Subject: Driverless pavement sweeper

Hello,

We clean pedestrian streets and squares for three cities, mostly at night, and can't find enough drivers. We want an autonomous street sweeper with no cab, battery driven, that empties itself. We run the machines and pay for their repairs, so our mechanics must be able to change brushes at the roadside without lifting the machine.

It has to pick up grit, wet leaves, drinks cans and half-litre bottles, without raising dust, over a width of at least 1.4 m. It carries 90 kg of litter and tips it into our street bins, whose rims are 1,100 mm high and which are 780 mm deep. One charge must last a 6-hour shift. Our depots charge at 48 V. It travels at 8 km/h and climbs 1:12 ramps fully loaded.

With everything drawn in, it must pass a gate 1.5 m wide and 1.9 m high, park in a bay 2.7 m long, and turn round in a street 4.5 m wide. Our tail lifts limit the empty machine to 750 kg.

It works in rain and summer sun among people. Anyone must be able to stop it by hand, and it must stop by itself if somebody stands behind it while it reverses or empties.

We would take about 100 a year, at around €45,000 each. We know that you build special vehicles in welded steel, that you have no laminating shop, and that at this volume a tool for any one piece can't cost more than a few thousand euros.

Regards,
Fleet manager

---

**What the bin and the shift decide**

Two demands shape the machine. It must hold 90 kg over a 1,100 mm rim, well behind its own wheels, and it must run for 6 hours within 750 kg.

I budget 1.4 kW on average. Two 48 V, 100 Ah lithium iron phosphate packs hold 9.6 kWh, which gives 6.9 hours. They weigh 90 kg. Lead batteries at about 35 Wh/kg would weigh 270 kg and take my 600 kg estimate to 780 kg, so they lose.

The same budget rules out suction as the main pick-up, because lifting bottles by air takes several kilowatts. Brushes do the work. Two front discs on swinging arms reach out, two side discs bring litter inward, and a 660 mm roller throws it up a bent wall, over its own top and back into the hopper. The roller turns at 600 rpm, so its tips run at π × 0.3 × 10 = 9.4 m/s. Its 11 N m takes 690 W from a 750 W motor. Grit enters the hopper by a narrow mouth. Cans and bottles come in under a driven gate, 250 by 112 mm, and drop through a 120 by 530 mm inlet in the hopper's top. Nozzles wet the dust at the front discs, and a fan draws the hopper's air through a pleated filter.

**Three wheels**

Three wheels stand on uneven paving without suspension, and they need only one steering drive, which helps the price. The wheelbase is 930 mm. With the front wheel at 70°, the machine turns about a point 930 / tan 70° = 338 mm from its centreline, and the outermost bristle draws a circle of about 3.9 m. A car-type axle that stops at 35° would need 5.0 m.

I estimate 3.1 kN on the front wheel. Turning its 96 mm tyre on the spot takes about 0.8 × 3,100 × 0.096 / 4 = 60 N m. A servo with a 100:1 worm gives 70 N m, and the worm holds the angle without a brake. The stem runs in two 30207 taper bearings.

A bought transaxle drives both rear wheels through a differential. At 80 N m a wheel it pushes with 2 × 80 / 0.17 = 940 N. Machine, load and water come to about 744 kg. The ramp takes 610 N and rolling about 150 N, which leaves 180 N for brush drag, and 170 N m a wheel is there briefly.

**Getting 90 kg over the rim**

A hopper fixed to its lift arms would turn with them by 99° and spill on the way. I therefore hang it on a carrier between two arms and two links. These form a parallelogram, so the carrier stays upright. The hopper is a clamshell: its front half opens by up to 50° on the carrier's top hinge, which brings its floor from 17° to 67°, and litter falls out between the halves. Below the mouth's sill it holds 60 litres, or 90 kg of wet grit. With the floor's front bend 49 mm further back it would hold 57, which is only 86 kg.

The carrier's pin moves on a 936 mm radius. Load, carrier and hopper, about 130 kg, ask for 130 × 9.81 × 0.935 = 1,190 N m, and the arms add about 100. An electric actuator would need about 15 kN at the crank, far beyond the 2.5 kN type that lifts the front brushes. One 40 mm hydraulic cylinder does it. At the 150 bar relief it pushes with 18.9 kN on 87 mm at the top, or 1,640 N m. Brim-full needs about 1,560, so the cylinder's friction must still be reckoned in, and the relief raised towards the cylinder's 180 bar if too little is left. Each arm, a 50 × 30 × 3 tube in S355, then sees about 790 N m / 5,320 mm³ = 150 MPa at its root. The lift turns in two 50 mm flanged bearings with a static rating of 23.2 kN. Brim-full, I estimate a margin of 1.57 on the more loaded one. Knocks ask for 1.5, and 35 mm bearings, at 15.3 kN, would leave only 1.04. So thin a lead on an estimate proves nothing yet: the bearing loads need a full sum, links included. If it falls short, 55 mm units must go in, and as they stand out about 4 mm further, the flanks must make room for them.

Two 25 mm cylinders open the clamshell. They lie behind the carrier's wall, out of the litter, and give at least 2 × 290 mm² × 9 MPa × 0.076 m = 397 N m. Load and shell need about 330 at most, if wet litter sticks.

With the hopper up, the load's centre lies 1.12 m behind the rear axle and takes 101 kg m off the front wheel. So the batteries stand on the front deck, where they give back 90 × 0.74 = 66 kg m. The frame, the front wheel and the front brushes supply the rest.

A stop by the spring brake could still tip the raised machine backwards, so the controller caps its speed at 0.1 m/s until the hopper is down. The front wheel's 3.1 kN hold 3,100 × 0.93 = 2,880 N m about the rear axle. The raised hopper takes about 1,420 of them and an empty tank 420. The centre of gravity then lies 1,040 / (690 × 9.81) = 0.15 m ahead of the axle, and I estimate it 0.8 m up. On a 5° slope, the steepest on which the machine lifts, 0.08 m are left, and it would have to rise 4 mm to go over. A dead stop from 0.1 m/s raises it by 0.1² / (2 × 9.81) = 0.5 mm at most. A brim-full hopper holds 29 kg more, which take another 29 × 9.81 × 1.1 = 310 N m. At 5° only 0.03 m and 0.6 mm would then be left, so the controller, which reads the load from the oil's pressure, lifts more than 90 kg only up to 3°, where 0.06 m and 2 mm are left.

**Brushes that meet people and kerbs**

Each front arm swings by 40° on a 30 mm kingpin in the deck. I size it for an 80 kg person standing on the middle of the brush: 785 N × 0.585 m, with the arm's own weight, is about 520 N m, or 196 MPa in S355. The lift actuator isn't up to that person: 785 N × 0.465 m / 0.048 m = 7.6 kN on a 2.5 kN type. It must become stronger, or get a spring that lets the brush down to the road. Every brush hangs on a 24 mm slot in its actuator's rod eye. Once it is down, the actuator runs on and the brush rides on the road under its own weight, so no control loop has to hold its pressure.

**Making a hundred a year**

Frame, towers, chamber and arms are sawn tube and laser-cut, bent sheet, welded and powder coated. That is the shop's own trade and needs no tools. S355 goes into the lift arms, the steering fork and the deck. The hopper is stainless 304, because wet grit would scour paint off.

The skin is the hard part. Lamination is out, and injection tools for panels this size would break the tooling limit. I form ASA sheet over single moulds, 5 mm for the sides and 6 mm for the roof, and rout the edges. ASA stands up to sun, but it grows. From the mast, which locates the roof, to the front props is 753 mm, or 2.7 mm of growth over 40 K. The props slide on their lugs with 3.5 mm of room. Small hoods and lenses are resin prints. Skirts are die-cut rubber, and seals are cut foam. Drives, wheels, brushes, batteries and sensors are bought, so the customer can buy them too.

**Wiring and stopping**

Two contactors in series feed every drive. A safety relay drops them when one of the four stop buttons is pressed, or when the laser scanner behind the axle sees someone during a lift or while reversing. Computer and lamps stay on. Two of the buttons sit on the roof, about 1.4 m up and too high for small children, so each flank has one more at 640 mm. Looms pass through grommets in shelf and deck and hang in a loop at each arm's pivot. The tip cylinders' hoses follow the lift arms.

**Building and servicing it**

The chassis is welded and coated first. Roller, axle, steering and brushes follow, then batteries, filter, electrics and tank, then the lift and hopper, and the skin last. The links have threaded adjusters, which set the hopper evenly on its docking seals.

To change the roller, a mechanic takes off the brush door (two knobs), the chamber hatch (three knobs) and the idler arm (two screws), and draws it out to the left with the machine on its wheels. A 20 mm bolt, worked from outside the left flank, locks the raised lift for service.

**Check against the brief**

- Bin: height and reach are met, but tight. The machine has to lift first and then back up to the bin, and drive clear before it lowers, because the carrier's arc would strike a bin that stood there. It does both at 0.1 m/s; a dead stop at that speed with the load raised is to be tested. Raised, the carrier's lowest edge is 1,149 mm up, 49 mm over the rim. Litter falls 620 to 820 mm behind the tail, inside a 780 mm bin that stands 100 mm off it.
- 90 kg: only just reached by calculation for wet grit, with nothing in hand. A full hopper is to be weighed, and enlarged if heaped litter leaves it short. A level sensor stops it at about 60 litres, which is 90 kg at 1.5 kg a litre. Lighter litter fills it sooner, so I ask the buyer whether wet grit is the measure.
- Sweeping 1.4 m: the reach is met, with about 1,530 mm between the lowest bristle tips at full swing. The overlap with the side discs is to be tested.
- Cans, bottles, leaves and dust: to be tested.
- 6 hours: 6.9 by calculation with new packs drained flat, but only 5.5 once they have aged to 80% of their capacity. Roller, discs and fan alone can take 1.3 kW, so the average power is to be itemised and tested; above 1.28 kW, aged packs miss the shift and larger ones are needed.
- 48 V charging: met, by a 48 V, 50 A socket.
- 8 km/h: met, 125 rpm on 340 mm wheels.
- 1:12 ramp: met by calculation; brush drag is to be tested.
- Gate: met, 1,300 mm wide over the side bristles and 1,670 high.
- Bay: met, about 2,420 mm from the front bristles to the sensor boom.
- Turning: met, 3.9 m.
- 750 kg: met on an estimate of 600, to be weighed.
- Stopping: four buttons, two of them low enough for small children, and the rear scanner are fitted. The response is to be tested, and so is the scanner's field beside a bin. The bin itself stands in that 3 m field and would stop the machine, so a field that leaves out the bin, but nobody near it, has to be worked out first.
- Roadside brush changes: met for the roller and the front discs. The raised side discs hang only about 42 mm off the road, so their whole head has to be unbolted; that is to be tried.
- Rain and sun: to be tested.
- €45,000: not costed. Formed skins, tool-free weldments, one steering drive and bought units serve it. The moulds aren't priced either; quotes must show that each stays within a few thousand euros.

Some weak spots remain. The arms pass the towers at 25 mm, but the links pass the arms at 22.5 mm and the carrier at 7.5 mm, so fingers there depend on the scanner. At full lock the front tyre clears the side bristles by an estimated 5 mm. The ends of the lift bearings clear the flanks by 3 mm. Both gaps must be set against the bristles' splay and the flanks' forming tolerance, and widened if these close them. The filter cover's front knobs are an arm's length in from the tail hatch.

Safety among people is still missed at the links. The model that follows lacks guards there, and that holds up its release: no finger may get into either gap at any height of the lift. The guards' shape has to be worked out.

design.py (build123d, millimetres) builds the pieces and their assembly, and ends with product, the parts list, where each made piece names the folder of its shop programs. Part 1 of 6:

FILE: design.py
"""Autonomous street sweeper with four disc brushes, a roller and a rear high-dump clamshell hopper."""
import math
from contextlib import contextmanager
from functools import cache

from build123d import *

# x is forward, y left, z up. The robot stands with its brushes raised and its hopper lifted and open.

# ---------------------------------------------------------------- sizes: shell
HALF = 485  # half of the shell's width
WALL, ROOF_WALL = 5, 6
GAP, BOND = 3, 0.12  # between panels; a glue line
TAIL_X, TAIL_R, WRAP_R, WRAP_END = -428, 250, 55, 417  # rear edge, its lower corner, and the flank's return
SKIRT_Z, NOSE_Z, WAIST_Z = 108, 356, 472  # lower edges of flank, nose and door
TAPER_X, NOSE_SEAM, DOOR_X = 430, 998, 342
FRONT_R = 2500
NOSE_ROWS = ((WAIST_Z, 1205, HALF, 205), (1420, 1085, 390, 125))  # height, front, half width at the corner, corner radius
RIM_APEX, RIM_R, RIM_FRONT = (-400, 1398), 7000, 1257  # the roof's arched lower edge, level round the nose
DOOR_TOP = (1284, 1184)  # at its rear and front edge
ARCH = ((528, SKIRT_Z), (600, 300, 260), (735, 378, 200), (NOSE_SEAM, 384))  # crease round the side brush
ARCH_INNER = ((598, SKIRT_Z), (652, 275, 200), (745, 352, 130), (NOSE_SEAM - 16, NOSE_Z))
ROOF_PLAN = ((-526, 0, 9000), (-510, 511, 125), (560, 503, 2500), (1085, 414, 130), (1114, 0, 3500))  # below the rim, with corner radii
ROOF_APEX, ROOF_R, SHOULDER_R, ROOF_DRAFT = (-130, 1448), 5300, 40, 8
CREST_Z, CREST_X, CREST_W = 1466, (-440, 450), 510  # the raised panel on the roof
SCOOP_AT, SCOOP_R, SCOOP_BLEND = (1233, 1496), 260, 25  # the hollow over the display
MAST_X, PILLAR_R, MAST_WAY, TIP_WAY = 192, 103, 67, (-510, 487)  # the looms rise behind the mast
DRUM_D, DRUM_T, DRUM_SEAM, DRUM_SLOT = 225, 2, 0.4, (13, 3)
BOOM_Z, BOOM_H, BOOM_WALL, SPINE_T, CROWN_Z = 1564, 32, 3, 6, 1618
BOOM_HUB_R, LIDAR_BOLT_R = 122, 40
BOOM_ARM = ((-265, 425, 900), (-455, 526, 200), (-562, 535, 25), (-603, 490, 25), (-562, 446, 25), (-450, 432, 200), (-292, 360, 900))  # outer edge, tip, inner edge
STRUT_AT, STRUT_TURN, STRUT_T, STRUT_FOOT_Z, STRUT_Z = (-135, 322), 150, 10, 1453, 1455
EAR_AT, EAR_TURN, EAR_WAY_Z, EAR_ROOT_Z = (958, 318), 39, 1278, 1294
EAR_ROWS = ((0, 44, 1290, 1322), (60, 58, 1272, 1326), (115, 66, 1260, 1320), (158, 90, 1234, 1314), (196, 102, 1210, 1302), (220, 94, 1204, 1280), (228, 66, 1208, 1250))  # along, width, bottom, top
TIP_SENSOR_D = 40
SOUNDER_X, SOUNDER_SCREWS = 266, 66  # it sounds through the drum's slots
HOOD_WALL = 3  # of ears and boom tips
STOP_BUTTONS = ((-253, -370), (925, 200))
LOW_STOP = (60, 640)  # one more on each flank, where a small child reaches it
ANTENNAS, DOME_AT = ((-300, 0), (885, 0)), (-326, 370)
LOCK_X, LOCK_Z, LOCK_PIVOT, LOCK_REACH = 400, (613, 1054), 37, 75
HINGE_X, HINGE_Z, HINGE_IN = 969, (600, 1080), 9  # door hinges
SIDE_PODS, NOSE_PODS, TAIL_POD = ((408, 404), (927, 416)), ((-195, 544), (0, 534), (195, 544)), (-381, 400)
SILL_SCREWS = ((353, 448), (712, 448), (970, 448), (246, 174), (596, 174))
SILL_T, SLEEVE_D = 4, 9  # sleeves keep screws from crushing plastics
LAMP_Z, LAMP_SPLIT, LAMP_Y = 443, 165, (-410, -100, 100, 410)
DOOR_STOP_Z, DOOR_STOP_T = (870, 1260), 6
FLANK_PLUG = (305, 580)  # a flank's three sensors share one plug
RETURN_NOTCH = (-448, -416, 555, 1290, 10)  # the flank's return clears the tower
BRUSH_DOOR, DOOR_TONGUE = ((226, 0), (226, 362, 10), (575, 362, 10), (575, 280, 10), (700, 280), (700, 0)), 12  # in the left flank
DOOR_REST, LEFT_SILL_SCREW = (450, 372), (204, 128)
DISPLAY_W, DISPLAY_Z = 250, (1148, 1253)
DISPLAY_PANE, DISPLAY_ROOM = (226.2, 72.2), 1  # the display's front, and its room in the printed pocket, which the glue fills

# ---------------------------------------------------------------- sizes: chassis
HEAVY, LIGHT, BEAM = (60, 40, 3), (30, 30, 3), (60, 60, 4)  # box tubes
ARM_TUBE, SLIM, SOCKET, TORQUE_TUBE = (50, 30, 3), (40, 25, 2), (50, 30, 2), (70, 70, 4)
RIVET_NUT = (9, 11, 13)  # M6: hole, countersink, length
RAIL_X, RAIL_Y, RAIL_Z = (-250, 1050), 422, 410
INSIDE = RAIL_Y - HEAVY[1] / 2  # half of the room between the rails
DECK_Z, DECK_T, DECK_X = RAIL_Z + HEAVY[0] / 2, 8, (470, 1050)
DECK_TOP = DECK_Z + DECK_T
CROSS_X, POST_X = (590, 815, 1030), (-200, 310)
TOP_Z, TOP_REAR = 1300, -415  # underside and rear end of the top rails
TOP_TOP = TOP_Z + HEAVY[0]
SHELF_Z, SHEET_T, PANEL_T = 770, 3, 2
FRONT_POST, BROW_Z = (990, 360), 1170
FLANK_SCREW_Z, FLANK_BLOCK, NOSE_SCREW_X = ((712, 1262), (712, 1230)), 40, 1036  # on the rear and the middle post
FLANK_PLAY, INSERT_L = 2.5, 10  # round each knob's stud, so that the flank can grow in the sun
NOSE_BLOCK_Z, BLOCK_H, BAND_AT, BAND_LUG_T = (690, 1000), 60, (925, 1235), 4
DOOR_SEAL = (22, 3)  # wide, thick
TOWER_Y, TOWER_T, TOWER_REAR, LIFT_BEARING = 410, 12, -435, 50  # the arms pass 25 mm from the towers, the finger gap of ISO 13854
TOWER_OUT = TOWER_Y + TOWER_T
MAST_PLATE_T = 8
ROOF_PROPS = {"Rear roof prop": ((-355, 307), (-50, 372)), "Middle roof prop": ((480, 405),), "Front roof prop": ((945, 255),)}  # on each side
PROP_D, ROOF_LUG, ROOF_PLAY = 40, (50, 55, 6), 3.5  # the mast locates the roof, and its props slide on their lugs as it grows in the sun
STRUT_SEAT_Z = 1420  # the boom's struts stand on the frame, through the roof
ROOF_WAY, ROOF_WAY_Y = ((890, 1180), (880, 1220), (440, 1200), (440, 1300), (280, 1300), (280, 1250), (-360, 1250), (-600, 1250)), 180  # over the bulkhead and under the beam
SILL_Y = HALF - WALL - SILL_T
COLUMN_Z, COLUMN_DEEP, COLUMN_SCREWS, COLUMN_GRIP = (593, 1170), 23, (640, 1050), 6  # the lamp columns on the towers' rear edges
COLUMN_LENSES = {"Amber lens": 926, "Red lens": 828, "Clear lens": 730}

# ---------------------------------------------------------------- sizes: running gear
WHEEL_D, WHEEL_W, RIM_D = 340, 96, 220
AXLE_X, AXLE_Z, WHEEL_Y = 15, WHEEL_D / 2, 420
WHEEL_PCD = 114.3  # five M12 bolts
PAD_Y, PAD_Z, PAD_BOLTS = 330, 212, 96
PAD_T, HANGER_Y, HANGER_L, GUSSET_T, WELD_LEDGE = 10, (305, 358), 124, 8, 5  # each hanger is a closed box of two gussets and two webs
SCANNER_X, SCANNER_SIZE, SCANNER_SCREWS = -115, (80, 80, 86), 50  # it scans the road behind the axle, 120 above it
STEER_X, STEER_RANGE = 945, 70
CROWN_LOW, CROWN_T, FORK_GAP, LEG_T = 352, 12, 112, 10
TAPER_BEARING = (35, 72, 18.25)  # 30207
STEM_SEAT_Z, UPPER_CUP_Z, REDUCER_Z, REDUCER_H = 386, 478, 516, 84
KEY = (45, 8, 8.5)  # DIN 6885, in a 25 mm shaft: long, wide, its floor from the axis
STEM_KEY_Z, STUB_KEY_Z = REDUCER_Z + 25, 25.5
HOUSING_Z, HOUSING_FLANGE_T, HOUSING_BOLT_R, REDUCER_FEET = (374, 506), 12, 60, (116, 180)
CONE_IN, SHIM_T = 1.25, 0.5  # the shim is picked for 0.02 to 0.05 of end play
TORQUE_BUSH, REDUCER_FLOAT = (14, 20, 14), 2  # bore, across, long; the reducer rides on the stem, and its case floats on four rubber bushes

# ---------------------------------------------------------------- sizes: pivots
PIN_D, PIN_L, BOSS_D, BOSS_L = 16, 40, 30, 37.6  # ISO 7379 shoulder screws in flanged composite bushes
BOSS_IN = (PIN_L - BOSS_L) / 2
BIG_PIN_D, BIG_PIN_L = 20, 50
KING_D, KING_L, KING_COLLAR_D, KING_BOSS_D, KING_BOSS_L = 30, 58, 50, 45, 53.6  # the front brushes' kingpins are welded into the deck
POST_L, POST_LUG_T, SPIGOT_D = 50, 8, 20  # the lift's posts stand in reamed holes
STUD_L = 18  # M8 studs of nozzles and buffers
EYE_W, EYE_POST_L = 20, 15  # the actuators' eyes, on 10 mm shoulder screws
EYE_SLOT = 24  # each brush hangs on the end of its actuator's slot, and once it is down it rides on the road under its own weight
FORKED_EYE_W = 16  # a rod eye that slides in a welded fork
EYE_SEAT = 10  # a loaded screw's shoulder goes so far into a close seat or a second cheek

# ---------------------------------------------------------------- sizes: brushes
DISC_D, DISC_HUB_D, DISC_TOP, DISC_LOW = 510, 260, -40, -147  # heights from the gearbox's seat
GEARBOX, GEARBOX_H, GEARBOX_BOLTS, MOTOR_D, MOTOR_TOP = 90, 62, 74, 78, 183
HEAD_T, HEAD_SIDE, HEAD_BOLT_Z, HEAD_BOLTS = 6, 58, 62, 50  # the bracket that carries a gearmotor
GUARD_D, GUARD_H, GUARD_WALL, GUARD_AHEAD, GUARD_SCREWS, NOZZLE_X = 310, 32, 3, 14, (140, 44), 72
GUARD_STEP, NOZZLE_HEAD = (132, 6), (24, 76)  # the guard's raised middle: radius, height; the nozzle leans forward
BRUSH_BOLT_R, HUB_TOP, DISC_KEY = 36, -8, (6, 12.8)  # DIN 6885 keyway: wide, from the axis
SWING, SWING_RANGE, SWING_LEVER, SWING_BASE = (975, 200), 40, (140, 8), (1115, 12)
FRONT_ARM_Y = SWING[1] + 4  # the kingpin's lower bush is pressed in past the swing plate
SWING_PLATE_Z, SWING_LEVER_T, KING_SEAT_Z = 367, 10, 428
CHEEK_T, CHEEK_PLAY = 8, 0.5  # the second cheeks of the lift's pins
STOP_D, STOP_AT, STOP_Z, WELD_PLAY = 20, (CROSS_X[2] - SWING[0], 20), (370, 454), 3  # the swing's stop, from the kingpin; it stands in a slot of the lever
FRONT_PIVOT, FRONT_SLOPE, FRONT_REACH, FRONT_PITCH, FRONT_RANGE = (1095, 285), 11, 468, 5, 22
SOCKET_ENDS, SOCKET_BOLTS, EXTENSION_FROM, ARM_SLEEVE_D = (-22, 235), (145, 205), 110, 16
FRONT_RAM = ((955, 228), (1205, 243))  # eyes of the lift actuator
SIDE_PIVOT, SIDE_SLOPE, SIDE_REACH, SIDE_PITCH, SIDE_RANGE, SIDE_EYE = (645, 205), 14, 245, 3, 14, 103
SIDE_ARM_Y = 325  # the steered tyre clears the bristles at full lock
SIDE_MOTOR_TOP = 155  # it lies under the side rail
BUMPER, FRONT_BUMPER_AT, BRIDGE = (30, 20), 72, (36, 64, 10)  # the raised arms lie against rubber stops: across and high; along the arm; its seat
HANG_Z = 410  # upper eyes of the actuators under the deck
ON_FLOOR = {"front lift": 15.2, "side lift": 7.9, "roller lift": 18.2}  # where new bristles touch; the rest of each range follows dips in the road and takes up their wear
KERB_END, KERB_WAY, KERB_L, KERB_D = (839, -535, 214), (0.5, -0.83, -0.25), 170, 100
KERB_POST_D, KERB_POST_L = 22, 72

# ---------------------------------------------------------------- sizes: roller
ROLLER_D, ROLLER_L, ROLLER_AT, ROLLER_PIVOT, ROLLER_RANGE = 300, 660, (395, 210), (590, 250), 25
ROLLER_EYE, ROLLER_MOTOR_WAY, ROLLER_MOTOR_OUT = (690, 208), 127, 54
CHAMBER_Y, CHAMBER_T, CHAMBER_LOW = 345, 4, 52
CHAMBER_FRONT, CHAMBER_REAR, CHAMBER_MEMBER = 584, 239, (602, 183)
ROLLER_ARM_Y, ROLLER_ARM_T, ROLLER_BAR_Y, ROLLER_LUG_Y, ROLLER_LUG_T = 360, 10, 371, 387, 8
ROLLER_FLOAT = 5  # the right boss locates the frame and the left one lets it float; they are reamed in line after welding
SKIRT_X, SKIRT_LOW, SKIRT_TOP, SKIRT_T, SKIRT_SCREW_Z = (190, 600), 4, 75, 4, 64
FLAP_L = 680
HOOD = ((70, 580), (156, 675), (300, 675), (548, 305))  # 110 mm clear all the way into the hopper
GATE_W, GATE_WAY, GATE_PIVOT, GATE_RANGE = 270, (250, 112), (610, 143), 85  # the coarse-litter gate, and its opening
GATE_LEVER, GATE_RAM = (50, -42), (670, 55)
HATCH = ((258, CHAMBER_LOW), (258, 280, 20), (320, 340, 20), (470, 340, 20), (540, 261, 20), (568, 150, 20), (568, CHAMBER_LOW))  # the roller leaves to the left
HATCH_KNOB, IDLER_BOLTS = (395, 352), ((552, 274), (538, 306))

# ---------------------------------------------------------------- sizes: hopper and its lift
LIFT_AT, LINK_AT, ARM_END = (-328, 1145), (-420, 1237), (-1263, 1192)
LINK_END = (ARM_END[0] + LINK_AT[0] - LIFT_AT[0], ARM_END[1] + LINK_AT[1] - LIFT_AT[1])  # a parallelogram
KNEES = ((-803, 1268), (-1034, 1278))
LIFT_RANGE = 99
ARM_Y, LINK_Y, TORQUE_Y, HOSE_Y = 370, 320, 406, 347
ROD_END = (12, 22.2, 16, 32, 12, 54)  # ISO 12240-4, series K: bore and thread, ball, its width, eye, its width, reach
ADJUSTER, LINK_PLUG = (33, 43, 83), (63, 93)  # along the link from its pin; M12 inside M20, so a turn sets its length by 0.75
BOLT_AT, BOLT_D, BOLT_TRAVEL, BOLT_BARREL, BOLT_KNOB_D = (POST_X[0], LIFT_AT[1]), 20, 20, (30, 56), 34  # it locks the raised hopper for service
BOLT_PLAY = 2  # round the bolt in its lug
CRANK, CYLINDER_AT, CYLINDER_Y, CRANK_T = (125, 250), (140, 1275), 240, 12
TIP_AT, TIP_OPEN, TIP_MORE = (-1374, 1499), 40, 10
CARRIER_Y, CARRIER_T = 294, 6
CARRIER_BACK = ((-16, 17), (-144, 17), (-176, -14), (-176, -113), (-15, -320), (20, -346), (92, -346))  # the cover's inner face, from the hinge
COVER_TAB, COVER_SCREW_PITCH, COVER_SCREW_Y = (84, 20, 5), 62, 285
HOPPER_Y, HOPPER_T = 288, 2
HOPPER_TOP, HINGE_TUBE_D, HINGE_TUBE_WALL = 14.5, 25, 4
HOPPER_LIP, HOPPER_FLOOR = (552, 12), ((569, -35), (541, -45), (536, -190), (125, -314))  # from the hinge, shut
HOPPER_HEEL = (10, -24)
TIP_BASE, TIP_LEVER, TIP_Y = (-5, -288), (100, 185), 273  # the tip cylinders lie behind the carrier's wall, out of the litter
TIP_BRACKET_T, TIP_BRACKET_SCREWS = HOPPER_Y - TIP_Y, ((58, -63), (78, -75), (68, -96), (91, -52), (104, -84), (74, -34))
TIP_EYE_R, TIP_EYE_NOTCH = 20, 22  # a bell crank's eye round the hinge tube, and the length of its notch in the hopper's top
EDGING_W, TAB_AT, TAB_SCREWS = 18, (195, -224), (23, 45)
FOAM_T, SEAL_GAP, JAW_FLANGE = 10, 7, 18  # every foam seal is squeezed by about 30%
DOCK_FOAM_T, DOCK_GAP = 15, 10  # the docking seals also take up the sag of a full hopper
LEVEL_AT = (174, -248)  # the fill sensor looks down through the inlet
JAW_SEAL, JAW_SWITCH = (-18, 2, 270, 290), (190, 273)  # up the seam: the seal's two bars; the switch, with its y
BUFFER_AT, HOSE_HOLE, HOSE_CLIP = (38, -306), (-141, -18), (-138, -98)
DOCK_SLOPE, DOCK_L = 4, 270  # the top's front part is a wedge, so that it closes onto its seals and doesn't wipe them
INLET, AIR_PORT, SCREEN_SLOT = (22, 142, 530), (182, 250, 430), 6  # behind the lip, from and to, and wide

# ---------------------------------------------------------------- sizes: inside equipment
FILTER_X, FILTER_SIZE, FILTER_WINDOW, FILTER_FRAME_T = 47, (360, 480, 50), (330, 450), 4
FILTER_POSTS, COVER_SIZE, COVER_WALL = (240, 524), (400, 590, 116), 5
COVER_FLANGE, COVER_KNOBS, COVER_BEAD, COVER_BEAD_Y = 37, (22, 200, 300), (330, 56, 10), (-220, 45, 140)  # the knobs: out from the wall, and their pitches
MOUNT_D, MOUNT_H, MOUNT_Y, FILTER_BAR_T = 20, 20, 196, 8  # the shaker's rubber mounts
FILTER_TOP = SEAL_GAP + FILTER_SIZE[2] - 1
HATCH_TOP, HATCH_LAP, TAIL_HALF, TAIL_WAY_Z = 1200, 30, 280, 1320
CONTROLS_X, CONTROLS_WINDOW = 205, (80, 1005, 1185)  # in the left flank, out of the hopper's way: wide, from, to
CONTROLS = {"Charge socket": (1140, 40.4), "Key switch": (1078, 22.5), "Reset button": (1034, 22.5)}  # height, hole
FAN_AT, FAN_BOLT_R, FAN_PORT, SHAKER_Y, SHAKER_WAY_Y = (60, -90), 80, 110, 90, 200
BATTERY_AT, BATTERY_SIZE, BATTERY_BOLTS = (752, 222), (445, 220, 250), (471, 170)
BATTERY_FOOT, HOOK_T, HOOK_TAB = (26, 4), 8, 20  # a battery's front foot slides under two hooks, and two screws hold its rear one
PACK_X, PACK_BOLTS = 690, (130, 130)
TANK_X, TANK_SIZE, TANK_WALL, TANK_BAR_Y, TANK_ROD_X, FILLER_Y, OUTLET_AT = 803, (275, 660, 330), 5, 130, 148, -240, (185, 52)
SHELF_HALF, DAM, DAM_H, LIP_X = 341, ((642, 168), (445, 168)), 110, 964  # tank and pump stand in a tray, walled off from the electrics
DRAIN_AT, DRAIN_D, DRAIN_WAY = (465, 318), 14, (540, 362)
BULKHEAD_X, BULKHEAD_Z, BULKHEAD_WAY = POST_X[1] + HEAVY[0] / 2, (800, 1270), (90, 1053)
AISLE_X, LANE_X, DECK_WAY_X, UNDER_DECK_Z, OVER_DECK_Z = 422, 398, 520, 364, 724  # where the looms pass
SHELF_WAY_Y, WINDOW_R = 150, 15
CLINCH = {5: (6.4, 8.7, 2), 6: (8.7, 11, 4)}  # clinch nuts: hole, body, its height
GROMMETS = {"Grommet 10": (10, 10, COVER_WALL), "Grommet 30": (30, 30, SPINE_T), "Grommet 40": (40, 40, SHEET_T),  # the hole and its panel
            "Shelf grommet": (50, 194, SHEET_T), "Deck grommet": (50, 216, DECK_T)}
TERMINAL_PITCH, TERMINAL_ROW, BOARD_COVER_SCREWS, BOARD_COVER_H = 11.6, 38, (204, 120), 26
BOARD_SIZE, BOARD_HOLES, BOARD_AT, BOARD_LIFT = (212, 90, 2), (202, 80), (0, 930), 8
TERMINALS = ("standby", "supply", "lift up", "lift down", "tip open", "tip shut", "pump", "shaker", "sounder", "front lamps",
             "tail lamps", "brake lamps", "reverse lamps", "right turn", "left turn", "CAN")
UNITS = {  # length, width, height, fins, places: (y, z) on the bulkhead
    "Motor driver": (150, 110, 45, 8, ((-300, 1175), (-165, 1175), (165, 1175), (300, 1175))),
    "Actuator driver": (160, 130, 48, 9, ((0, 1170),)),
    "Traction controller": (190, 150, 70, 10, ((215, 935),)),
    "Converter 24 V": (160, 90, 45, 6, ((-190, 935),)),
    "Converter 12 V": (130, 75, 40, 5, ((-280, 935),)),
    "Safety relay": (100, 60, 60, 0, ((-360, 935),)),
}
SHELF_UNITS = {  # the same, with (x, y) on the shelf
    "Computer": (160, 220, 75, 14, ((542, -195),)),
    "Fuse box": (150, 110, 60, 0, ((540, -25),)),
    "Contactor": (90, 60, 60, 0, ((520, 66), (577, 132))),
    "Water pump": (150, 80, 70, 0, ((545, 264),)),
}
SOCKET_L = 7
SOCKETS = {  # every lead has a keyed socket or a gland of its own: rows of names, with the cables' diameters
    "Motor driver": ({"bus in": 4, "a": 14, "supply": 16, "b": 14, "bus out": 4},),
    "Actuator driver": ({"bus in": 4, "supply": 9, "bus out": 4}, dict.fromkeys(("right side", "right lift", "right swing", "roller", "gate", "left swing", "left lift", "left side"), 6)),
    "Traction controller": ({"minus": 12, "plus": 12, "u": 11, "v": 11, "w": 11, "encoder": 6, "bus out": 4, "bus in": 4},),
    "Converter 24 V": ({"out": 11, "in": 9},),
    "Converter 12 V": ({"standby": 4, "out": 9, "in": 8},),
    "Safety relay": ({"supply": 5, "coil 1": 5, "coil 2": 5, "computer": 4}, {"right stop": 5, "scanner": 5, "left stop": 5}, dict.fromkeys(("rear stop", "front stop", "key", "reset"), 5)),
    "Computer": ({"right flank": 6, "kerb": 4, "nose 0": 4, "nose 1": 4, "nose 2": 4, "pressure": 4, "jaw": 4, "level": 4, "scanner": 5, "left flank": 6},
                 {"relay": 4, "bus": 4, **{f"roof {k}": 4 for k in range(12)}, "lidar": 7, "stroke": 4, "supply": 7}),
    "Fuse box": ({"12 V in": 9, "to 12 V": 8, "24 V in": 11, "to 24 V": 9, "relay": 5, "board": 7}, {"right minus": 11, "right plus": 11, "left minus": 11, "left plus": 11, "actuators": 9},
                 {"computer": 7, "driver 0": 9, "driver 1": 16, "driver 2": 16, "driver 3": 9}, {"charge": 16, "minus": 12, "plus": 12}, {"to contactors": 14, "from contactors": 14}),
    "Contactor": ({"coil": 5}, {"link": 14}, {"main": 14}),
}
GLANDS_ON_TOP = ("Fuse box", "Contactor")

# ---------------------------------------------------------------- modelling helpers
UP = (Align.CENTER, Align.CENTER, Align.MIN)
DOWN = (Align.CENTER, Align.CENTER, Align.MAX)
CLEAR = {3: 3.4, 4: 4.5, 5: 5.5, 6: 6.6, 8: 9, 10: 11, 12: 13, 14: 15, 16: 17}  # clearance holes


def polar(r, angle, about=(0, 0)):
    return (about[0] + r * math.cos(math.radians(angle)), about[1] + r * math.sin(math.radians(angle)))


def turned_by(point, angle, about=(0, 0)):
    return polar(math.hypot(*point), angle + math.degrees(math.atan2(point[1], point[0])), about)


def less(a, b):
    return (a[0] - b[0], a[1] - b[1])


def heading(a, b):
    return math.degrees(math.atan2(b[1] - a[1], b[0] - a[0]))


def grid(x, y, about=(0, 0)):
    """The corners of a rectangle x by y; two points if one size is 0."""
    return sorted({(about[0] + i * x / 2, about[1] + j * y / 2) for i in (-1, 1) for j in (-1, 1)})


def circle_of(r, count, start=0):
    return [polar(r, start + 360 * k / count) for k in range(count)]


def sized(points, d):
    return [(*p, d) for p in points]


def outline(points):
    """A polygon; a third number rounds that corner."""
    area = sum(a[0] * b[1] - b[0] * a[1] for a, b in zip(points, [*points[1:], points[0]]))
    with BuildSketch() as sketch:
        Polygon(*[p[:2] for p in (points if area > 0 else points[::-1])], align=None)
        for p in points:
            if len(p) > 2 and p[2]:
                fillet(sketch.vertices().sort_by_distance((*p[:2], 0))[0], p[2])
    return sketch.sketch


def frame(x0, x1, y0, y1, r=0):
    return [(x0, y0, r), (x1, y0, r), (x1, y1, r), (x0, y1, r)]


def plate(points, t, holes=(), windows=()):
    """A flat plate on z = 0, with round holes (x, y, d) and windows."""
    with BuildPart() as part:
        with BuildSketch():
            add(outline(points))
            for window in windows:
                add(outline(window), mode=Mode.SUBTRACT)
            for x, y, d in holes:
                with Locations((x, y)):
                    Circle(d / 2, mode=Mode.SUBTRACT)
        extrude(amount=t)
    return part.part


def drilled(shape, holes):
    """The shape less round holes (point, direction, d, depth)."""
    with BuildPart() as part:
        add(shape)
        for at, along, d, depth in holes:
            with Locations(Plane(at, z_dir=along)):
                Cylinder(d / 2, depth, align=UP, mode=Mode.SUBTRACT)
    return part.part


def prism(points, t, plane):
    """An outline drawn on a plane and pulled t to both sides."""
    return extrude(plane * outline(points), amount=t, both=True, mode=Mode.PRIVATE)


def turned(profile):
    """A round piece along z from its half section (r, z)."""
    with BuildPart() as part:
        with BuildSketch(Plane.XZ):
            add(outline(profile))
        revolve(axis=Axis.Z)
    return part.part


def sleeve(d, bore, length, c=0.5):
    """A turned bush with broken outer edges."""
    return turned([(bore / 2, 0), (d / 2 - c, 0), (d / 2, c), (d / 2, length - c), (d / 2 - c, length), (bore / 2, length)])


def folded(path, t, r, width):
    """A sheet bent along a path in x and z, width along y. The path is one face; the metal lies to its left."""
    turns = [(heading(b, c) - heading(a, b) + 180) % 360 - 180 for a, b, c in zip(path, path[1:], path[2:])]
    ways = [heading(a, b) for a, b in zip(path, path[1:])]
    near = [path[0], *[(*p, r + t * (turn > 0)) for p, turn in zip(path[1:], turns)], path[-1]]
    far = [polar(t, ways[0] + 90, path[0]),
           *[(*polar(t / math.cos(math.radians(turn / 2)), way + turn / 2 + 90, p), r + t * (turn < 0)) for p, way, turn in zip(path[1:], ways, turns)],
           polar(t, ways[-1] + 90, path[-1])]
    with BuildPart() as part:
        with BuildSketch(Plane.XZ):
            add(outline(near + far[::-1]))
        extrude(amount=width / 2, both=True)
    return part.part


def tube(section, length, mitres=(0, 0), holes=()):
    """Box tube (w along x, h along y, wall) from z = 0, its ends mitred about y, with holes (x, z, d) through both walls along y."""
    w, h, wall = section
    lean = [math.tan(math.radians(m)) * w for m in mitres]
    with BuildPart() as part:
        with BuildSketch(Plane.XY.offset(-w)):
            RectangleRounded(w, h, wall * 1.5)
            RectangleRounded(w - 2 * wall, h - 2 * wall, wall / 2, mode=Mode.SUBTRACT)
        extrude(amount=length + 2 * w)
        add(prism([(-w, -lean[0]), (w, lean[0]), (w, length + lean[1]), (-w, length - lean[1])], h, Plane.XZ), mode=Mode.INTERSECT)
    return drilled(part.part, [((x, -h, z), (0, 1, 0), d, 2 * h) for x, z, d in holes])


def on_skin(shape, origin, direction):
    """The plane that touches a shape where a ray first meets it, z outward and x level."""
    point, normal = min(shape.find_intersection_points(Axis(origin, direction)), key=lambda hit: (hit[0] - Vector(origin)).length)
    across = Vector(0, 1, 0).cross(normal) if abs(normal.Z) > 0.7 else Vector(0, 0, 1).cross(normal)
    return Plane(point, x_dir=across, z_dir=normal)


def through(plane, d):
    """A hole through a panel, square to its skin."""
    return (plane.origin + plane.z_dir * 2, -plane.z_dir, d, ROOF_WALL + 4)


def largest(shape):
    return max(shape.solids(), key=lambda s: s.volume)


def other_hand(shape):
    with BuildPart() as part:
        add(mirror(shape, Plane.XZ, mode=Mode.PRIVATE))
    return part.part


# ---------------------------------------------------------------- shell
def rim_z(x):
    return RIM_APEX[1] - RIM_R + math.sqrt(RIM_R**2 - (x - RIM_APEX[0]) ** 2)


def nose_plan(row, inset):
    """The shell's section ahead of the straight flanks."""
    _, front, half, corner = row
    x = front - FRONT_R + math.sqrt(FRONT_R**2 - half**2) - inset * (half == HALF or 0.77)
    y = half - inset * (half == HALF or 0.8)
    with BuildSketch() as plan:
        with BuildLine():
            for s in (-1, 1):
                if half == HALF:
                    Line((TAPER_X, s * y), (x, s * y))
                else:
                    TangentArc((TAPER_X, s * (HALF - inset)), (x, s * y), tangent=(1, 0))
            ThreePointArc((x, -y), (front - inset, 0), (x, y))
            Line((TAPER_X, inset - HALF), (TAPER_X, HALF - inset))
        make_face()
        fillet(plan.vertices().group_by(Axis.X)[-1], corner - inset)
    return plan.sketch


@cache
def nose_body(inset=0):
    """The front of the shell as a solid: upright to the waist, then leaning in."""
    with BuildPart() as body:
        for row in NOSE_ROWS:
            with BuildSketch(Plane.XY.offset(row[0])):
                add(nose_plan(row, inset))
        loft(ruled=True)
        with BuildSketch(Plane.XY.offset(WAIST_Z)):
            add(nose_plan(NOSE_ROWS[0], inset))
        extrude(amount=SKIRT_Z - 30 - WAIST_Z)
    return body.part


@cache
def tail_body(inset=0):
    """The rear of the right flank as a solid, rounded along the tail and stepped out under the roof."""
    top, deep = NOSE_ROWS[1][0] + 70, 75
    side = [(TAPER_X + 150, -20), (TAPER_X + 150, top), (TAIL_X - 28, top), (TAIL_X - 28, 1335, 70), (TAIL_X, 1280, 60), (TAIL_X, 185, TAIL_R), (140, -20)]
    with BuildPart() as body:
        with BuildSketch(Plane.XZ.offset(HALF - deep)):
            add(outline(side))
            offset(amount=deep * math.tan(math.radians(3)) - inset * 0.95, kind=Kind.INTERSECTION)
        extrude(amount=deep - inset, taper=3)
        rim = body.faces().sort_by(Axis.Y)[0].edges()
        fillet([e for e in rim if e.center().X < 100 and 0 < e.center().Z < top - 20], WRAP_R - inset)
        add(prism(frame(TAIL_X - 100, TAPER_X, SKIRT_Z - 30, NOSE_ROWS[1][0]), 2 * HALF, Plane.XZ), mode=Mode.INTERSECT)
    return body.part


@cache
def side_body(inset=0):
    """The right side, from the tail to the nose's seam."""
    front = nose_body(inset) & prism(frame(TAPER_X - 10, NOSE_SEAM + 12, -HALF - 10, 75 - HALF), 2000, Plane.XY)
    return tail_body(inset) + front


def door_top(x):
    return DOOR_TOP[0] + (DOOR_TOP[1] - DOOR_TOP[0]) * (x - DOOR_X) / (NOSE_SEAM - DOOR_X)


def flank_outline(s=-1):
    """The flank seen from the side: under the roof's rim, round the door and over the brush."""
    rear, front = TAIL_X - 60, NOSE_SEAM - GAP / 2
    with BuildSketch() as side:
        with BuildLine():
            ThreePointArc(*[(x, rim_z(x) - GAP) for x in (rear, DOOR_X, front)])
            Polyline((front, rim_z(front) - GAP), (front, SKIRT_Z), (rear, SKIRT_Z), (rear, rim_z(rear) - GAP))
        make_face()
        split(bisect_by=Plane.XZ.offset(GAP - rim_z(RIM_APEX[0] + 150)))  # level at the tail
        beyond = NOSE_SEAM + 20
        add(outline([(DOOR_X, WAIST_Z - GAP, 10), (beyond, WAIST_Z - GAP), (beyond, door_top(beyond)), (DOOR_X, DOOR_TOP[0], 10)]), mode=Mode.SUBTRACT)
        add(outline([*ARCH, (beyond, ARCH[-1][1]), (beyond, 0), (ARCH[0][0], 0)]), mode=Mode.SUBTRACT)
        if s > 0:
            add(outline(BRUSH_DOOR), mode=Mode.SUBTRACT)
    return side.sketch


def door_outline():
    rear, front = DOOR_X + GAP, NOSE_SEAM - GAP / 2
    return [(rear, WAIST_Z + 0.5, 7), (front, WAIST_Z + 0.5), (front, door_top(front) - GAP), (rear, door_top(rear) - GAP, 7)]


def lock_windows():
    return [frame(LOCK_X - 13, LOCK_X + 13, z - 52, z + 52, 4) for z in LOCK_Z]


def side_panel(shape):
    """The right side's skin inside an outline."""
    stamp = extrude(Plane.XZ.offset(WRAP_END) * shape, amount=100, mode=Mode.PRIVATE)
    return largest((side_body() & stamp) - side_body(WALL))


def sill_screws(s):
    """On the left, the two low posts take the brush door's knobs."""
    return SILL_SCREWS if s < 0 else (*SILL_SCREWS[:3], LEFT_SILL_SCREW)


def flank(s, holes=(), windows=()):
    """Either flank, drawn on the right side."""
    with BuildPart() as panel:
        add(side_panel(flank_outline(s)))
        add(prism(frame(*RETURN_NOTCH), TOWER_OUT + GAP, Plane.XZ), mode=Mode.SUBTRACT)
        for window in windows:
            add(prism(window, 2 * HALF, Plane.XZ), mode=Mode.SUBTRACT)
    holes = [*holes, *sized(sill_screws(s), 12), *sized([*SIDE_PODS, TAIL_POD], 16), (*LOW_STOP, 22.5)]  # the screws' heads bear on the sill plate
    return drilled(panel.part, [((x, -HALF - 2, z), (0, 1, 0), d, 40) for x, z, d in holes])


def make_right_flank():
    return flank(-1)


def make_left_flank():
    """The right one's mirror image, with the brush door, the controls' window and the safety bolt's hole"""
    return other_hand(flank(1, [(*BOLT_AT, BOLT_KNOB_D + 4)], [controls_window()]))


@cache
def make_right_door():
    with BuildPart() as door:
        add(side_panel(outline(door_outline())))
        for window in lock_windows():
            add(prism(window, 2 * HALF, Plane.XZ), mode=Mode.SUBTRACT)
    return door.part


def make_left_door():
    return other_hand(make_right_door())


def sill_edge(*rear):
    front = ARCH_INNER[-1][0]
    return [*ARCH_INNER, (front, WAIST_Z - 8), (TAPER_X - 5, WAIST_Z - 8), (TAPER_X - 5, WAIST_Z + 14, 5), (330, WAIST_Z + 14, 5), rear, (rear[0], SKIRT_Z)]


def make_sill_plate():
    """Bonded behind the flank: it shows as the sunk border of the brush arch, and stops the door."""
    return plate(sill_edge(210, 200, 20), SILL_T, sized(SILL_SCREWS, CLEAR[6]) + sized(SIDE_PODS, 20), [[(290, 200, 15), (520, 200, 15), (600, 360, 15), (355, 360, 15)]])


def left_sill(inset, mode):
    """The left sill plate and its brush door are parted along one line."""
    top = BRUSH_DOOR[1][1]
    with BuildPart() as sill:
        add(plate(sill_edge(LEFT_SILL_SCREW[0] - 14, 420, 20), SILL_T, sized([*SILL_SCREWS, LEFT_SILL_SCREW], CLEAR[6]) + sized(SIDE_PODS, 20)))
        with BuildSketch():
            add(outline([(x, z + DOOR_TONGUE * (z == top), *corner) for x, z, *corner in BRUSH_DOOR]))
            offset(amount=-inset)
        extrude(amount=SILL_T, mode=mode)
    return sill.part


def make_left_sill_plate():
    return left_sill(0, Mode.SUBTRACT)


def make_brush_door():
    """Its top edge is tucked behind the flank, and two knobs hold it"""
    return left_sill(GAP, Mode.INTERSECT)


def on_nose(y, z, inset=0):
    return on_skin(nose_body(inset), (1500, y, z), (-1, 0, 0))


def lamp_seats():
    return [on_nose(y, LAMP_Z - 6) for y in LAMP_Y]


def make_nose():
    with BuildPart() as nose:
        add(nose_body() & prism(frame(NOSE_SEAM + GAP / 2, 1300, NOSE_Z, RIM_FRONT - GAP), 2 * HALF, Plane.XZ))
        add(nose_body(WALL), mode=Mode.SUBTRACT)
    holes = [through(on_nose(y, z), 16) for y, z in [*NOSE_PODS, (0, DISPLAY_Z[1] - 40)]]
    return drilled(nose.part, holes + [through(seat, 12) for seat in lamp_seats()])


def lamp_section(seat, low, high, out):
    """The light bar's rounded section, square to the skin."""
    plane = Plane((seat.origin.X, seat.origin.Y, (low + high) / 2), x_dir=seat.z_dir, z_dir=seat.z_dir.cross(Vector(0, 0, 1)))
    return plane * outline(frame(-12, out, (low - high) / 2, (high - low) / 2, min(out / 2 + 4, (high - low) / 2 - 1))).face()


def lamp(rows, seats):
    with BuildPart() as lens:
        loft([lamp_section(on_nose(y, LAMP_Z), LAMP_Z + low, LAMP_Z + high, out) for y, low, high, out in rows])
        add(nose_body(), mode=Mode.SUBTRACT)
    return drilled(lens.part, [(seat.origin - seat.z_dir * 4, seat.z_dir, 24.4, 12.2) for seat in seats])


@cache
def make_right_lens():  # the light bar is in three lengths
    rows = [(-LAMP_SPLIT - 0.3, -16, 20, 16), (-240, -17, 20, 16), (-300, -22, 21, 16), (-352, -40, 23, 17), (-400, -52, 24, 18), (-436, -52, 24, 17), (-457, -42, 17, 13), (-466, -26, 2, 6)]
    return lamp(rows, lamp_seats()[:1])


def make_left_lens():
    return other_hand(make_right_lens())


def make_middle_lens():
    return lamp([(LAMP_SPLIT * k / 2, -16, 20, 16) for k in range(-2, 3)], lamp_seats()[1:3])


def display_face():
    """The display leans forward, to shade it."""
    return Plane((1134.6, 0, 1194.5), x_dir=(0, 1, 0), z_dir=(math.cos(math.radians(9)), 0, -math.sin(math.radians(9))))


def make_display_housing():
    low, high = DISPLAY_Z
    with BuildPart() as housing:
        with BuildSketch(Plane.XZ):
            add(outline([(1090, low), (1127.2, low, 3), (1141.6, high - 14, 3), (1104, high), (1090, high)]))
        extrude(amount=DISPLAY_W / 2, both=True)
        add(nose_body(), mode=Mode.SUBTRACT)
        with Locations(display_face()):
            Box(*[size + DISPLAY_ROOM for size in DISPLAY_PANE], 10, mode=Mode.SUBTRACT)
            Box(DISPLAY_W - 50, 60, 90, mode=Mode.SUBTRACT)
    return housing.part


def make_tail_pod():
    """The housing of the corner sensor, aimed 35 degrees to the rear; it fits both sides."""
    with BuildPart() as pod:
        for out, length, high in ((-25, 84, 50), (8, 72, 48), (24, 46, 34)):
            with BuildSketch(tail_pod_face().offset(out - 24)):
                SlotOverall(length, high)
        loft()
        add(tail_body(-BOND), mode=Mode.SUBTRACT)
        with Locations(tail_pod_face()):
            Cylinder(11.1, 28, mode=Mode.SUBTRACT)
    x, z = TAIL_POD
    return drilled(largest(pod.part), [((x, -HALF - 12, z), (0, 1, 0), 14, 34)])


def tail_pod_face():
    way = Vector(*polar(1, -125), 0)
    return Plane(Vector(TAIL_POD[0] - 6, -HALF + 2, TAIL_POD[1]) + way * 22, x_dir=Vector(0, 0, 1).cross(way), z_dir=way)


def roof_plan():
    return outline([*ROOF_PLAN, *[(x, -y, r) for x, y, r in ROOF_PLAN[-2:0:-1]]])


@cache
def roof_body(inset=0):
    """The roof as a solid: a dome with a round shoulder, a raised panel, and a shallow tray in that behind the mast."""
    with BuildPart() as dome:
        with BuildSketch(Plane.XY.offset(RIM_FRONT - 30)):
            add(roof_plan())
            offset(amount=-inset)
        extrude(amount=ROOF_APEX[1] + 35 - RIM_FRONT, taper=ROOF_DRAFT)
        with Locations(Plane((ROOF_APEX[0], 0, ROOF_APEX[1] - ROOF_R), x_dir=(0, 0, -1), z_dir=(0, 1, 0))):
            Sphere(ROOF_R - inset, mode=Mode.INTERSECT)
        fillet(dome.faces().filter_by(GeomType.SPHERE).edges(), SHOULDER_R - inset)
        with Locations(Plane((SCOOP_AT[0], 0, SCOOP_AT[1]), x_dir=(1, 0, 0), z_dir=(0, 1, 0))):
            Sphere(SCOOP_R + inset, mode=Mode.SUBTRACT)
        fillet(dome.faces().sort_by_distance((SCOOP_AT[0], 0, SCOOP_AT[1]))[0].edges(), SCOOP_BLEND - inset)
    edge = inset * math.tan(math.radians(24))
    with BuildPart() as crest:
        with BuildSketch(Plane.XY.offset(CREST_Z - 62 - inset)):
            half = CREST_W / 2 - edge
            add(outline([(CREST_X[0] + edge, s * half, 150 - edge) for s in (1, -1)] + [(CREST_X[1] - edge, s * half, 250 - edge) for s in (-1, 1)]))
        extrude(amount=62, taper=42)
        fillet(crest.faces().sort_by(Axis.Z)[-1].edges(), 25 - inset)
        with BuildSketch(Plane.XY.offset(CREST_Z - inset)):
            add(outline(frame(-220 - inset / 4, 20 + inset / 4, -125 - inset / 4, 125 + inset / 4, 70 + inset / 4)))
        extrude(amount=-9, taper=62, mode=Mode.SUBTRACT)
    return dome.part + crest.part


def on_roof(x, y):
    """The plane that touches the dome, or the raised panel, over a point."""
    if CREST_X[0] < x < CREST_X[1] and abs(y) < CREST_W / 4:
        return Plane.XY.offset(CREST_Z).shift_origin((x, y, CREST_Z))
    ray = Vector(x - ROOF_APEX[0], y, math.sqrt(ROOF_R**2 - (x - ROOF_APEX[0]) ** 2 - y**2))
    return Plane((x, y, ROOF_APEX[1] - ROOF_R + ray.Z), x_dir=Vector(0, 1, 0).cross(ray), z_dir=ray)


def ear_at(along):
    return polar(along, -EAR_TURN, (EAR_AT[0], -EAR_AT[1]))


def roof_trim():
    """What is cut away under the roof's rim, seen from the side."""
    with BuildSketch() as side:
        with BuildLine():
            ThreePointArc(*[(x, rim_z(x)) for x in (-560, DOOR_X, NOSE_SEAM)])
            Polyline((NOSE_SEAM, rim_z(NOSE_SEAM)), (1150, rim_z(NOSE_SEAM)), (1150, 1100), (-560, 1100), (-560, rim_z(-560)))
        make_face()
    return side.sketch


def roof_holes():
    holes = [through(on_roof(*at), 22.5) for at in STOP_BUTTONS] + [through(on_roof(*at), 14) for at in [*ANTENNAS, DOME_AT]]
    holes += [((STRUT_AT[0], s * STRUT_AT[1], STRUT_FOOT_Z - 10), (0, 0, -1), TORQUE_BUSH[1] - 2, 2 * ROOF_WALL + 2) for s in (-1, 1)]
    holes += [((ear_at(150)[0], s * ear_at(150)[1], EAR_WAY_Z), (*polar(1, 180 - s * EAR_TURN), 0), 10, 45) for s in (-1, 1)]
    return holes + [((x + MAST_X, y, CREST_Z + 2), (0, 0, -1), d, ROOF_WALL + 4) for x, y, d in sized(circle_of(PILLAR_R, 4, 45), SLEEVE_D) + [(-MAST_WAY, 0, 30)]]


def make_roof():
    with BuildPart() as roof:
        add(roof_body())
        add(extrude(Plane.XZ * roof_trim(), amount=HALF + 50, both=True, mode=Mode.PRIVATE), mode=Mode.SUBTRACT)
        add(roof_body(ROOF_WALL), mode=Mode.SUBTRACT)
    return drilled(roof.part, roof_holes())


def ear_socket():
    return Plane((*ear_at(190), 1240), x_dir=(*polar(1, -EAR_TURN), 0), z_dir=(0, 0, -1))


def ear_body(inset=0):
    way = Vector(*polar(1, -EAR_TURN), 0)
    with BuildPart() as body:
        for along, width, low, high in EAR_ROWS[1:-1] if inset else EAR_ROWS:
            with BuildSketch(Plane((*ear_at(along), (low + high) / 2), x_dir=Vector(0, 0, 1).cross(way), z_dir=way)):
                RectangleRounded(width - 2 * inset, high - low - 2 * inset, min(width, high - low) * 0.3 - inset)
        loft()
    return body.part


@cache
def make_right_ear():
    """A hood on the roof's corner for a camera that looks down at the brushes."""
    with BuildPart() as hollow:
        add(ear_body(HOOD_WALL))
        with Locations(Plane((*ear_at(EAR_ROWS[2][0]), EAR_ROOT_Z), x_dir=(*polar(1, -EAR_TURN), 0), z_dir=(0, 0, 1))):  # the root stays solid, for the bond
            Box(80, 120, 60, align=(Align.MAX, Align.CENTER, Align.MIN), mode=Mode.SUBTRACT)
        with Locations(ear_socket().offset(-HOOD_WALL)):
            Box(52, 60, 60, align=UP, mode=Mode.SUBTRACT)
    with BuildPart() as ear:
        add(ear_body())
        add(hollow.part, mode=Mode.SUBTRACT)
        add(roof_body(), mode=Mode.SUBTRACT)
        with Locations(ear_socket()):
            Box(44.4, 52.4, 60, align=UP, mode=Mode.SUBTRACT)
            Cylinder(12, 4 * HOOD_WALL, mode=Mode.SUBTRACT)
    return largest(ear.part)


def make_left_ear():
    return other_hand(make_right_ear())


def boom_plan(inset):
    """The boom from above: two swept arms round a hub."""
    root = polar(BOOM_HUB_R, 57, (MAST_X, 0))
    crotch = (MAST_X - 60, 78)
    with BuildSketch() as plan:
        add(outline([root, *BOOM_ARM, crotch, *[(p[0], -p[1], *p[2:]) for p in (crotch, *BOOM_ARM[::-1], root)]]))
        with Locations((MAST_X, 0)):
            Circle(BOOM_HUB_R)
        fillet([v for v in plan.vertices() if abs(math.hypot(v.X - MAST_X, v.Y) - BOOM_HUB_R) < 1 and v.X < MAST_X], 20)
        if inset:
            offset(amount=-inset)
    return plan.sketch

@cache
def boom_body(inset=0):
    with BuildPart() as body:
        with BuildSketch(Plane.XY.offset(BOOM_Z - 8)):
            add(boom_plan(inset))
        extrude(amount=BOOM_H + 8 - inset, taper=3)
        fillet(body.faces().sort_by(Axis.Z)[-1].edges(), 11 - inset)
        low = BOOM_Z + BOOM_H - inset
        with Locations((MAST_X, 0)):
            add(turned([(0, low - 1), (108 - inset / 5, low - 1), (108 - inset / 5, low), (60 - inset / 5, CROWN_Z - inset, 20 - inset), (0, CROWN_Z - inset)]))
    return body.part


def lidar_screws():
    return [(MAST_X + x, y) for x, y in circle_of(LIDAR_BOLT_R, 3)]


def make_boom_cover():
    with BuildPart() as cover:
        add(boom_body())
        split(bisect_by=Plane.XY.offset(BOOM_Z))
        add(boom_body(BOOM_WALL), mode=Mode.SUBTRACT)
    return drilled(cover.part, [((x, y, CROWN_Z + 1), (0, 0, -1), d, 6) for x, y, d in [*sized(lidar_screws(), CLEAR[5]), (MAST_X, 0, 30)]])


def strut_screws(s):
    return [(x, s * y) for x, y in (polar(along, STRUT_TURN, STRUT_AT) for along in (42, 118))]


def spine_ways():
    return [(MAST_X, 0), (MAST_X - MAST_WAY, 0), *grid(0, 2 * TIP_WAY[1], (TIP_WAY[0], 0))]


def sounder_screws():
    return grid(0, SOUNDER_SCREWS, (SOUNDER_X, 0))


def make_boom_spine():
    holes = [(MAST_X + x, y, CLEAR[6]) for x, y in circle_of(PILLAR_R, 4, 45)] + sized(lidar_screws() + strut_screws(-1) + strut_screws(1), CLEAR[5]) + sized(spine_ways(), 30)
    holes += sized(sounder_screws(), CLINCH[5][0])
    with BuildPart() as spine:
        with BuildSketch(Plane.XY.offset(BOOM_Z)):
            add(boom_plan(BOOM_WALL + 0.8))
            for x, y, d in holes:
                with Locations((x, y)):
                    Circle(d / 2, mode=Mode.SUBTRACT)
        extrude(amount=SPINE_T)
    return spine.part


def make_stop_seat():
    return turned([(15, 0), (39, 0), (36, 8, 3), (15, 8)])


def make_strut():
    high = BOOM_Z - STRUT_Z
    body = plate([(-22, 0), (22, 0), (22, 8), (132, high - 8), (132, high), (30, high), (-12, 14), (-22, 8)], STRUT_T, windows=[[(7, 18, 3), (68, 69, 2), (62, 77, 4), (75, 88, 4), (81, 80, 2), (103, high - 14, 3), (40, high - 14, 3)]])
    middle = STRUT_T / 2
    return drilled(body, [((x, high, middle), (0, -1, 0), 5, 15) for x in (42, 118)] + [((0, 0, middle), (0, 1, 0), 5, 14)])


@cache
def make_right_strut_foot():
    """Bonded on the roof; a rubber bush in it seals round the strut's post."""
    x, y = STRUT_AT[0], -STRUT_AT[1]
    with BuildPart() as foot:
        with BuildSketch(Plane.XY.offset(STRUT_FOOT_Z)):
            with Locations((x, y)):
                RectangleRounded(112, 70, 10)
        extrude(amount=-40, taper=-4)
        fillet(foot.faces().sort_by(Axis.Z)[-1].edges(), 2)
        with Locations((x - 42, y - 35, STRUT_FOOT_Z)):  # the notch in its outer side
            Box(5, 8, 80, mode=Mode.SUBTRACT)
        add(roof_body(), mode=Mode.SUBTRACT)
    return drilled(foot.part, [((x, y, STRUT_FOOT_Z), (0, 0, -1), TORQUE_BUSH[1], 40)])


def make_left_strut_foot():
    return other_hand(make_right_strut_foot())


@cache
def tip_blank(inset=0):
    top = [(-594, -490, 12), (-559, -529, 12), (-462, -520, 12), (-400, -462, 12), (-450, -440, 12), (-560, -451, 12)]
    low = [(-588, -490, 12), (-557, -524, 12), (-505, -520, 12), (-470, -478, 12), (-485, -450, 12), (-556, -456, 12)]
    with BuildPart() as blank:
        for z, points in ((BOOM_Z, top), (BOOM_Z - 56 + inset, low)):
            with BuildSketch(Plane.XY.offset(z)):
                add(outline(points))
                offset(amount=-1.2 * inset)
        loft()
    return blank.part


def tip_seats():
    """Seats of the two ultrasonic heads and of the camera under the right tip."""
    return [on_skin(tip_blank(), (x, y, BOOM_Z - 28), way) for x, y, way in ((-674, -608, (1, 1, 0)), (-528, -700, (0, 1, 0)), (-512, -300, (0, -1, 0)))]


@cache
def make_right_tip_housing():
    bosses = [(p.origin + p.z_dir * 15, -p.z_dir, TIP_SENSOR_D + 6, 26) for p in tip_seats()]
    with BuildPart() as housing:
        add(tip_blank())
        add(drilled(tip_blank(HOOD_WALL), bosses), mode=Mode.SUBTRACT)
    return drilled(housing.part, [hole for p in tip_seats() for hole in ((p.origin + p.z_dir * 15, -p.z_dir, TIP_SENSOR_D + 0.2, 23), (p.origin, -p.z_dir, 12, 14))])


def make_left_tip_housing():
    return other_hand(make_right_tip_housing())


def drum_slots():
    """Vent slots on the unrolled drum (along, up), in four fields, each over a drain."""
    girth = math.pi * (DRUM_D - DRUM_T)
    return [(girth * (field + 0.5) / 4 + 22 * (k - (count - 1) / 2), 45 + 8 * row) for field in range(4) for row, count in ((-5, 1), *enumerate((4, 5, 6, 5, 4))) for k in range(count)]


def make_drum():
    high = BOOM_Z - CREST_Z
    with BuildPart() as drum:
        with BuildSketch():
            Circle(DRUM_D / 2)
            Circle(DRUM_D / 2 - DRUM_T, mode=Mode.SUBTRACT)
            Rectangle(DRUM_D, DRUM_SEAM, align=(Align.MIN, Align.CENTER), mode=Mode.SUBTRACT)
        extrude(amount=high)
        with Locations(*[Rot(0, 0, math.degrees(2 * along / (DRUM_D - DRUM_T))) * Pos(DRUM_D / 2, 0, up) for along, up in drum_slots()]):
            Box(10, *DRUM_SLOT, mode=Mode.SUBTRACT)
    return drum.part


# ---------------------------------------------------------------- chassis
def on_wall(section, face, z, across=0):
    """A seat on a tube's wall; the face is given as (x, y)."""
    x, y = face
    return Plane((x * section[0] / 2 + across * abs(y), y * section[1] / 2, z), z_dir=(x, y, 0))


def member(section, length, nuts=(), holes=(), mitres=(0, 0)):
    """A frame tube with a vent. nuts: where rivet nuts sit; holes: (face, z, d) in one wall."""
    depth = section[2] + 1
    with BuildPart() as part:
        add(tube(section, length, mitres))
        for face, z, d in [((0, 1), 45, 4.5), *holes]:
            with Locations(on_wall(section, face, z)):
                Cylinder(d / 2, depth, align=DOWN, mode=Mode.SUBTRACT)
        for seat in nuts:
            with Locations(on_wall(section, *seat)):
                CounterSinkHole(RIVET_NUT[0] / 2, RIVET_NUT[1] / 2, depth, 90)
    return part.part


def both_walls(face, z, d, far=None):
    return [(face, z, d), ((-face[0], -face[1]), z, far or d)]


def rivet_nuts(piece):
    """The section of a frame tube, and its rivet nuts: (face, z, across)."""
    half, up, down = FRONT_POST[1], (1, 0), (-1, 0)
    return {"Middle post": (HEAVY, [(up, z - DECK_Z) for _, z in bulkhead_screws()[:2]]),
            "Shelf member": (HEAVY, [((0, 1), INSIDE + y, x - POST_X[1]) for x, y in filter_screws()[2:] + shelf_screws()[:2]]),
            "Filter member": (LIGHT, [(up, INSIDE + y) for _, y in filter_screws()[:2]] + [(down, INSIDE + y) for _, y in tail_screws()]),
            "Tail member": (LIGHT, [((0, 1), INSIDE + y) for y, _ in tail_lamp_screws()]),
            "Front member": (LIGHT, [(up, half - LIGHT[0] / 2 + y) for _, y in shelf_screws()[2:]]),
            "Brow member": (LIGHT, [(up, half + LIGHT[0] / 2 + y) for _, y in nose_screws(0)])}[piece]


def nutted(piece, length, holes=()):
    section, nuts = rivet_nuts(piece)
    return member(section, length, nuts, holes)


def kerb_post_at():
    way = Vector(KERB_WAY).normalized()
    return Vector(KERB_END) + way * ((-RAIL_Y - KERB_END[1]) / way.Y)


def make_side_rail():
    return member(HEAVY, RAIL_X[1] - RAIL_X[0], holes=both_walls((1, 0), round(kerb_post_at().X) - RAIL_X[0], KERB_POST_D))


def make_cross_member():
    return member(HEAVY, 2 * INSIDE)


def swing_stops():
    return grid(0, 2 * (SWING[1] + STOP_AT[1]), (CROSS_X[2], 0))


def make_front_cross_member():
    return member(HEAVY, 2 * INSIDE, holes=[hole for _, y in swing_stops() for hole in both_walls((1, 0), INSIDE + y, STOP_D)])


def make_cylinder_beam():
    return member(BEAM, 2 * INSIDE)


def sleeve_holes(post):
    return [hole for z in FLANK_SCREW_Z[post] for hole in both_walls((0, 1), z - DECK_Z, ARM_SLEEVE_D)]


def make_rear_post():
    return member(HEAVY, TOP_Z - DECK_Z, holes=sleeve_holes(0))


def make_bolt_post():
    """The left rear post, which carries the safety bolt."""
    return member(HEAVY, TOP_Z - DECK_Z, holes=sleeve_holes(0) + both_walls((0, 1), BOLT_AT[1] - DECK_Z, BOLT_BARREL[0]))


def make_post_sleeve():
    return sleeve(ARM_SLEEVE_D, 6 + 2 * FLANK_PLAY, HEAVY[1])


def make_door_stop():
    root, face = RAIL_Y + HEAVY[1] / 2, HALF - WALL
    return plate([(BULKHEAD_X - 26, root), (BULKHEAD_X, root), (DOOR_X + 26, face - 14, 4), (DOOR_X + 26, face, 2), (DOOR_X + 5, face, 2)], DOOR_STOP_T)


def bulkhead_screws():
    return grid(2 * RAIL_Y, 300, (0, sum(BULKHEAD_Z) / 2))


def make_middle_post():
    return nutted("Middle post", TOP_Z - DECK_Z, sleeve_holes(1))


def make_top_rail():
    return member(HEAVY, BULKHEAD_X - TOP_REAR)


def filter_screws():
    return [(x, y) for x in (POST_X[0], POST_X[1] - 14) for y in (-280, 280)]


def shelf_screws():
    return [(x, y) for x in (POST_X[1] + 16, FRONT_POST[0]) for y in (-280, 280)]


def tail_screws():
    return grid(0, 400, (POST_X[0], 0))


def tail_lamp_screws():
    return grid(732, 0)


def nose_screws(x):
    return grid(0, 120, (x, 0))


def make_shelf_member():
    return nutted("Shelf member", 2 * INSIDE)


def make_filter_member():
    return nutted("Filter member", 2 * INSIDE)


def make_tail_member():
    return nutted("Tail member", 2 * INSIDE)


def make_front_post():
    return member(LIGHT, BROW_Z - DECK_TOP, holes=[hole for z in NOSE_BLOCK_Z for hole in both_walls((1, 0), z - DECK_TOP, 7, 14)])


def make_front_member():
    return nutted("Front member", 2 * FRONT_POST[1] - LIGHT[0])


def make_brow_member():
    return nutted("Brow member", 2 * FRONT_POST[1] + LIGHT[0])


def slope_ends():
    return (MAST_X + BEAM[0] / 2, TOP_TOP - 22), (FRONT_POST[0] - LIGHT[0] / 2, BROW_Z + LIGHT[0] / 2 - 1)


def make_slope_rail():
    return member(LIGHT, math.dist(*slope_ends()), mitres=(heading(*slope_ends()),) * 2)


def make_mast():
    return member(HEAVY, CREST_Z - ROOF_WALL - MAST_PLATE_T - TOP_TOP)


def make_mast_plate():
    notch = [(-88, 22), (22 - MAST_WAY, 22, 12), (22 - MAST_WAY, -22, 12), (-88, -22)]
    return plate(frame(-88, 88, -88, 88, 14) + notch, MAST_PLATE_T, sized(circle_of(PILLAR_R, 4, 45), CLEAR[6]))
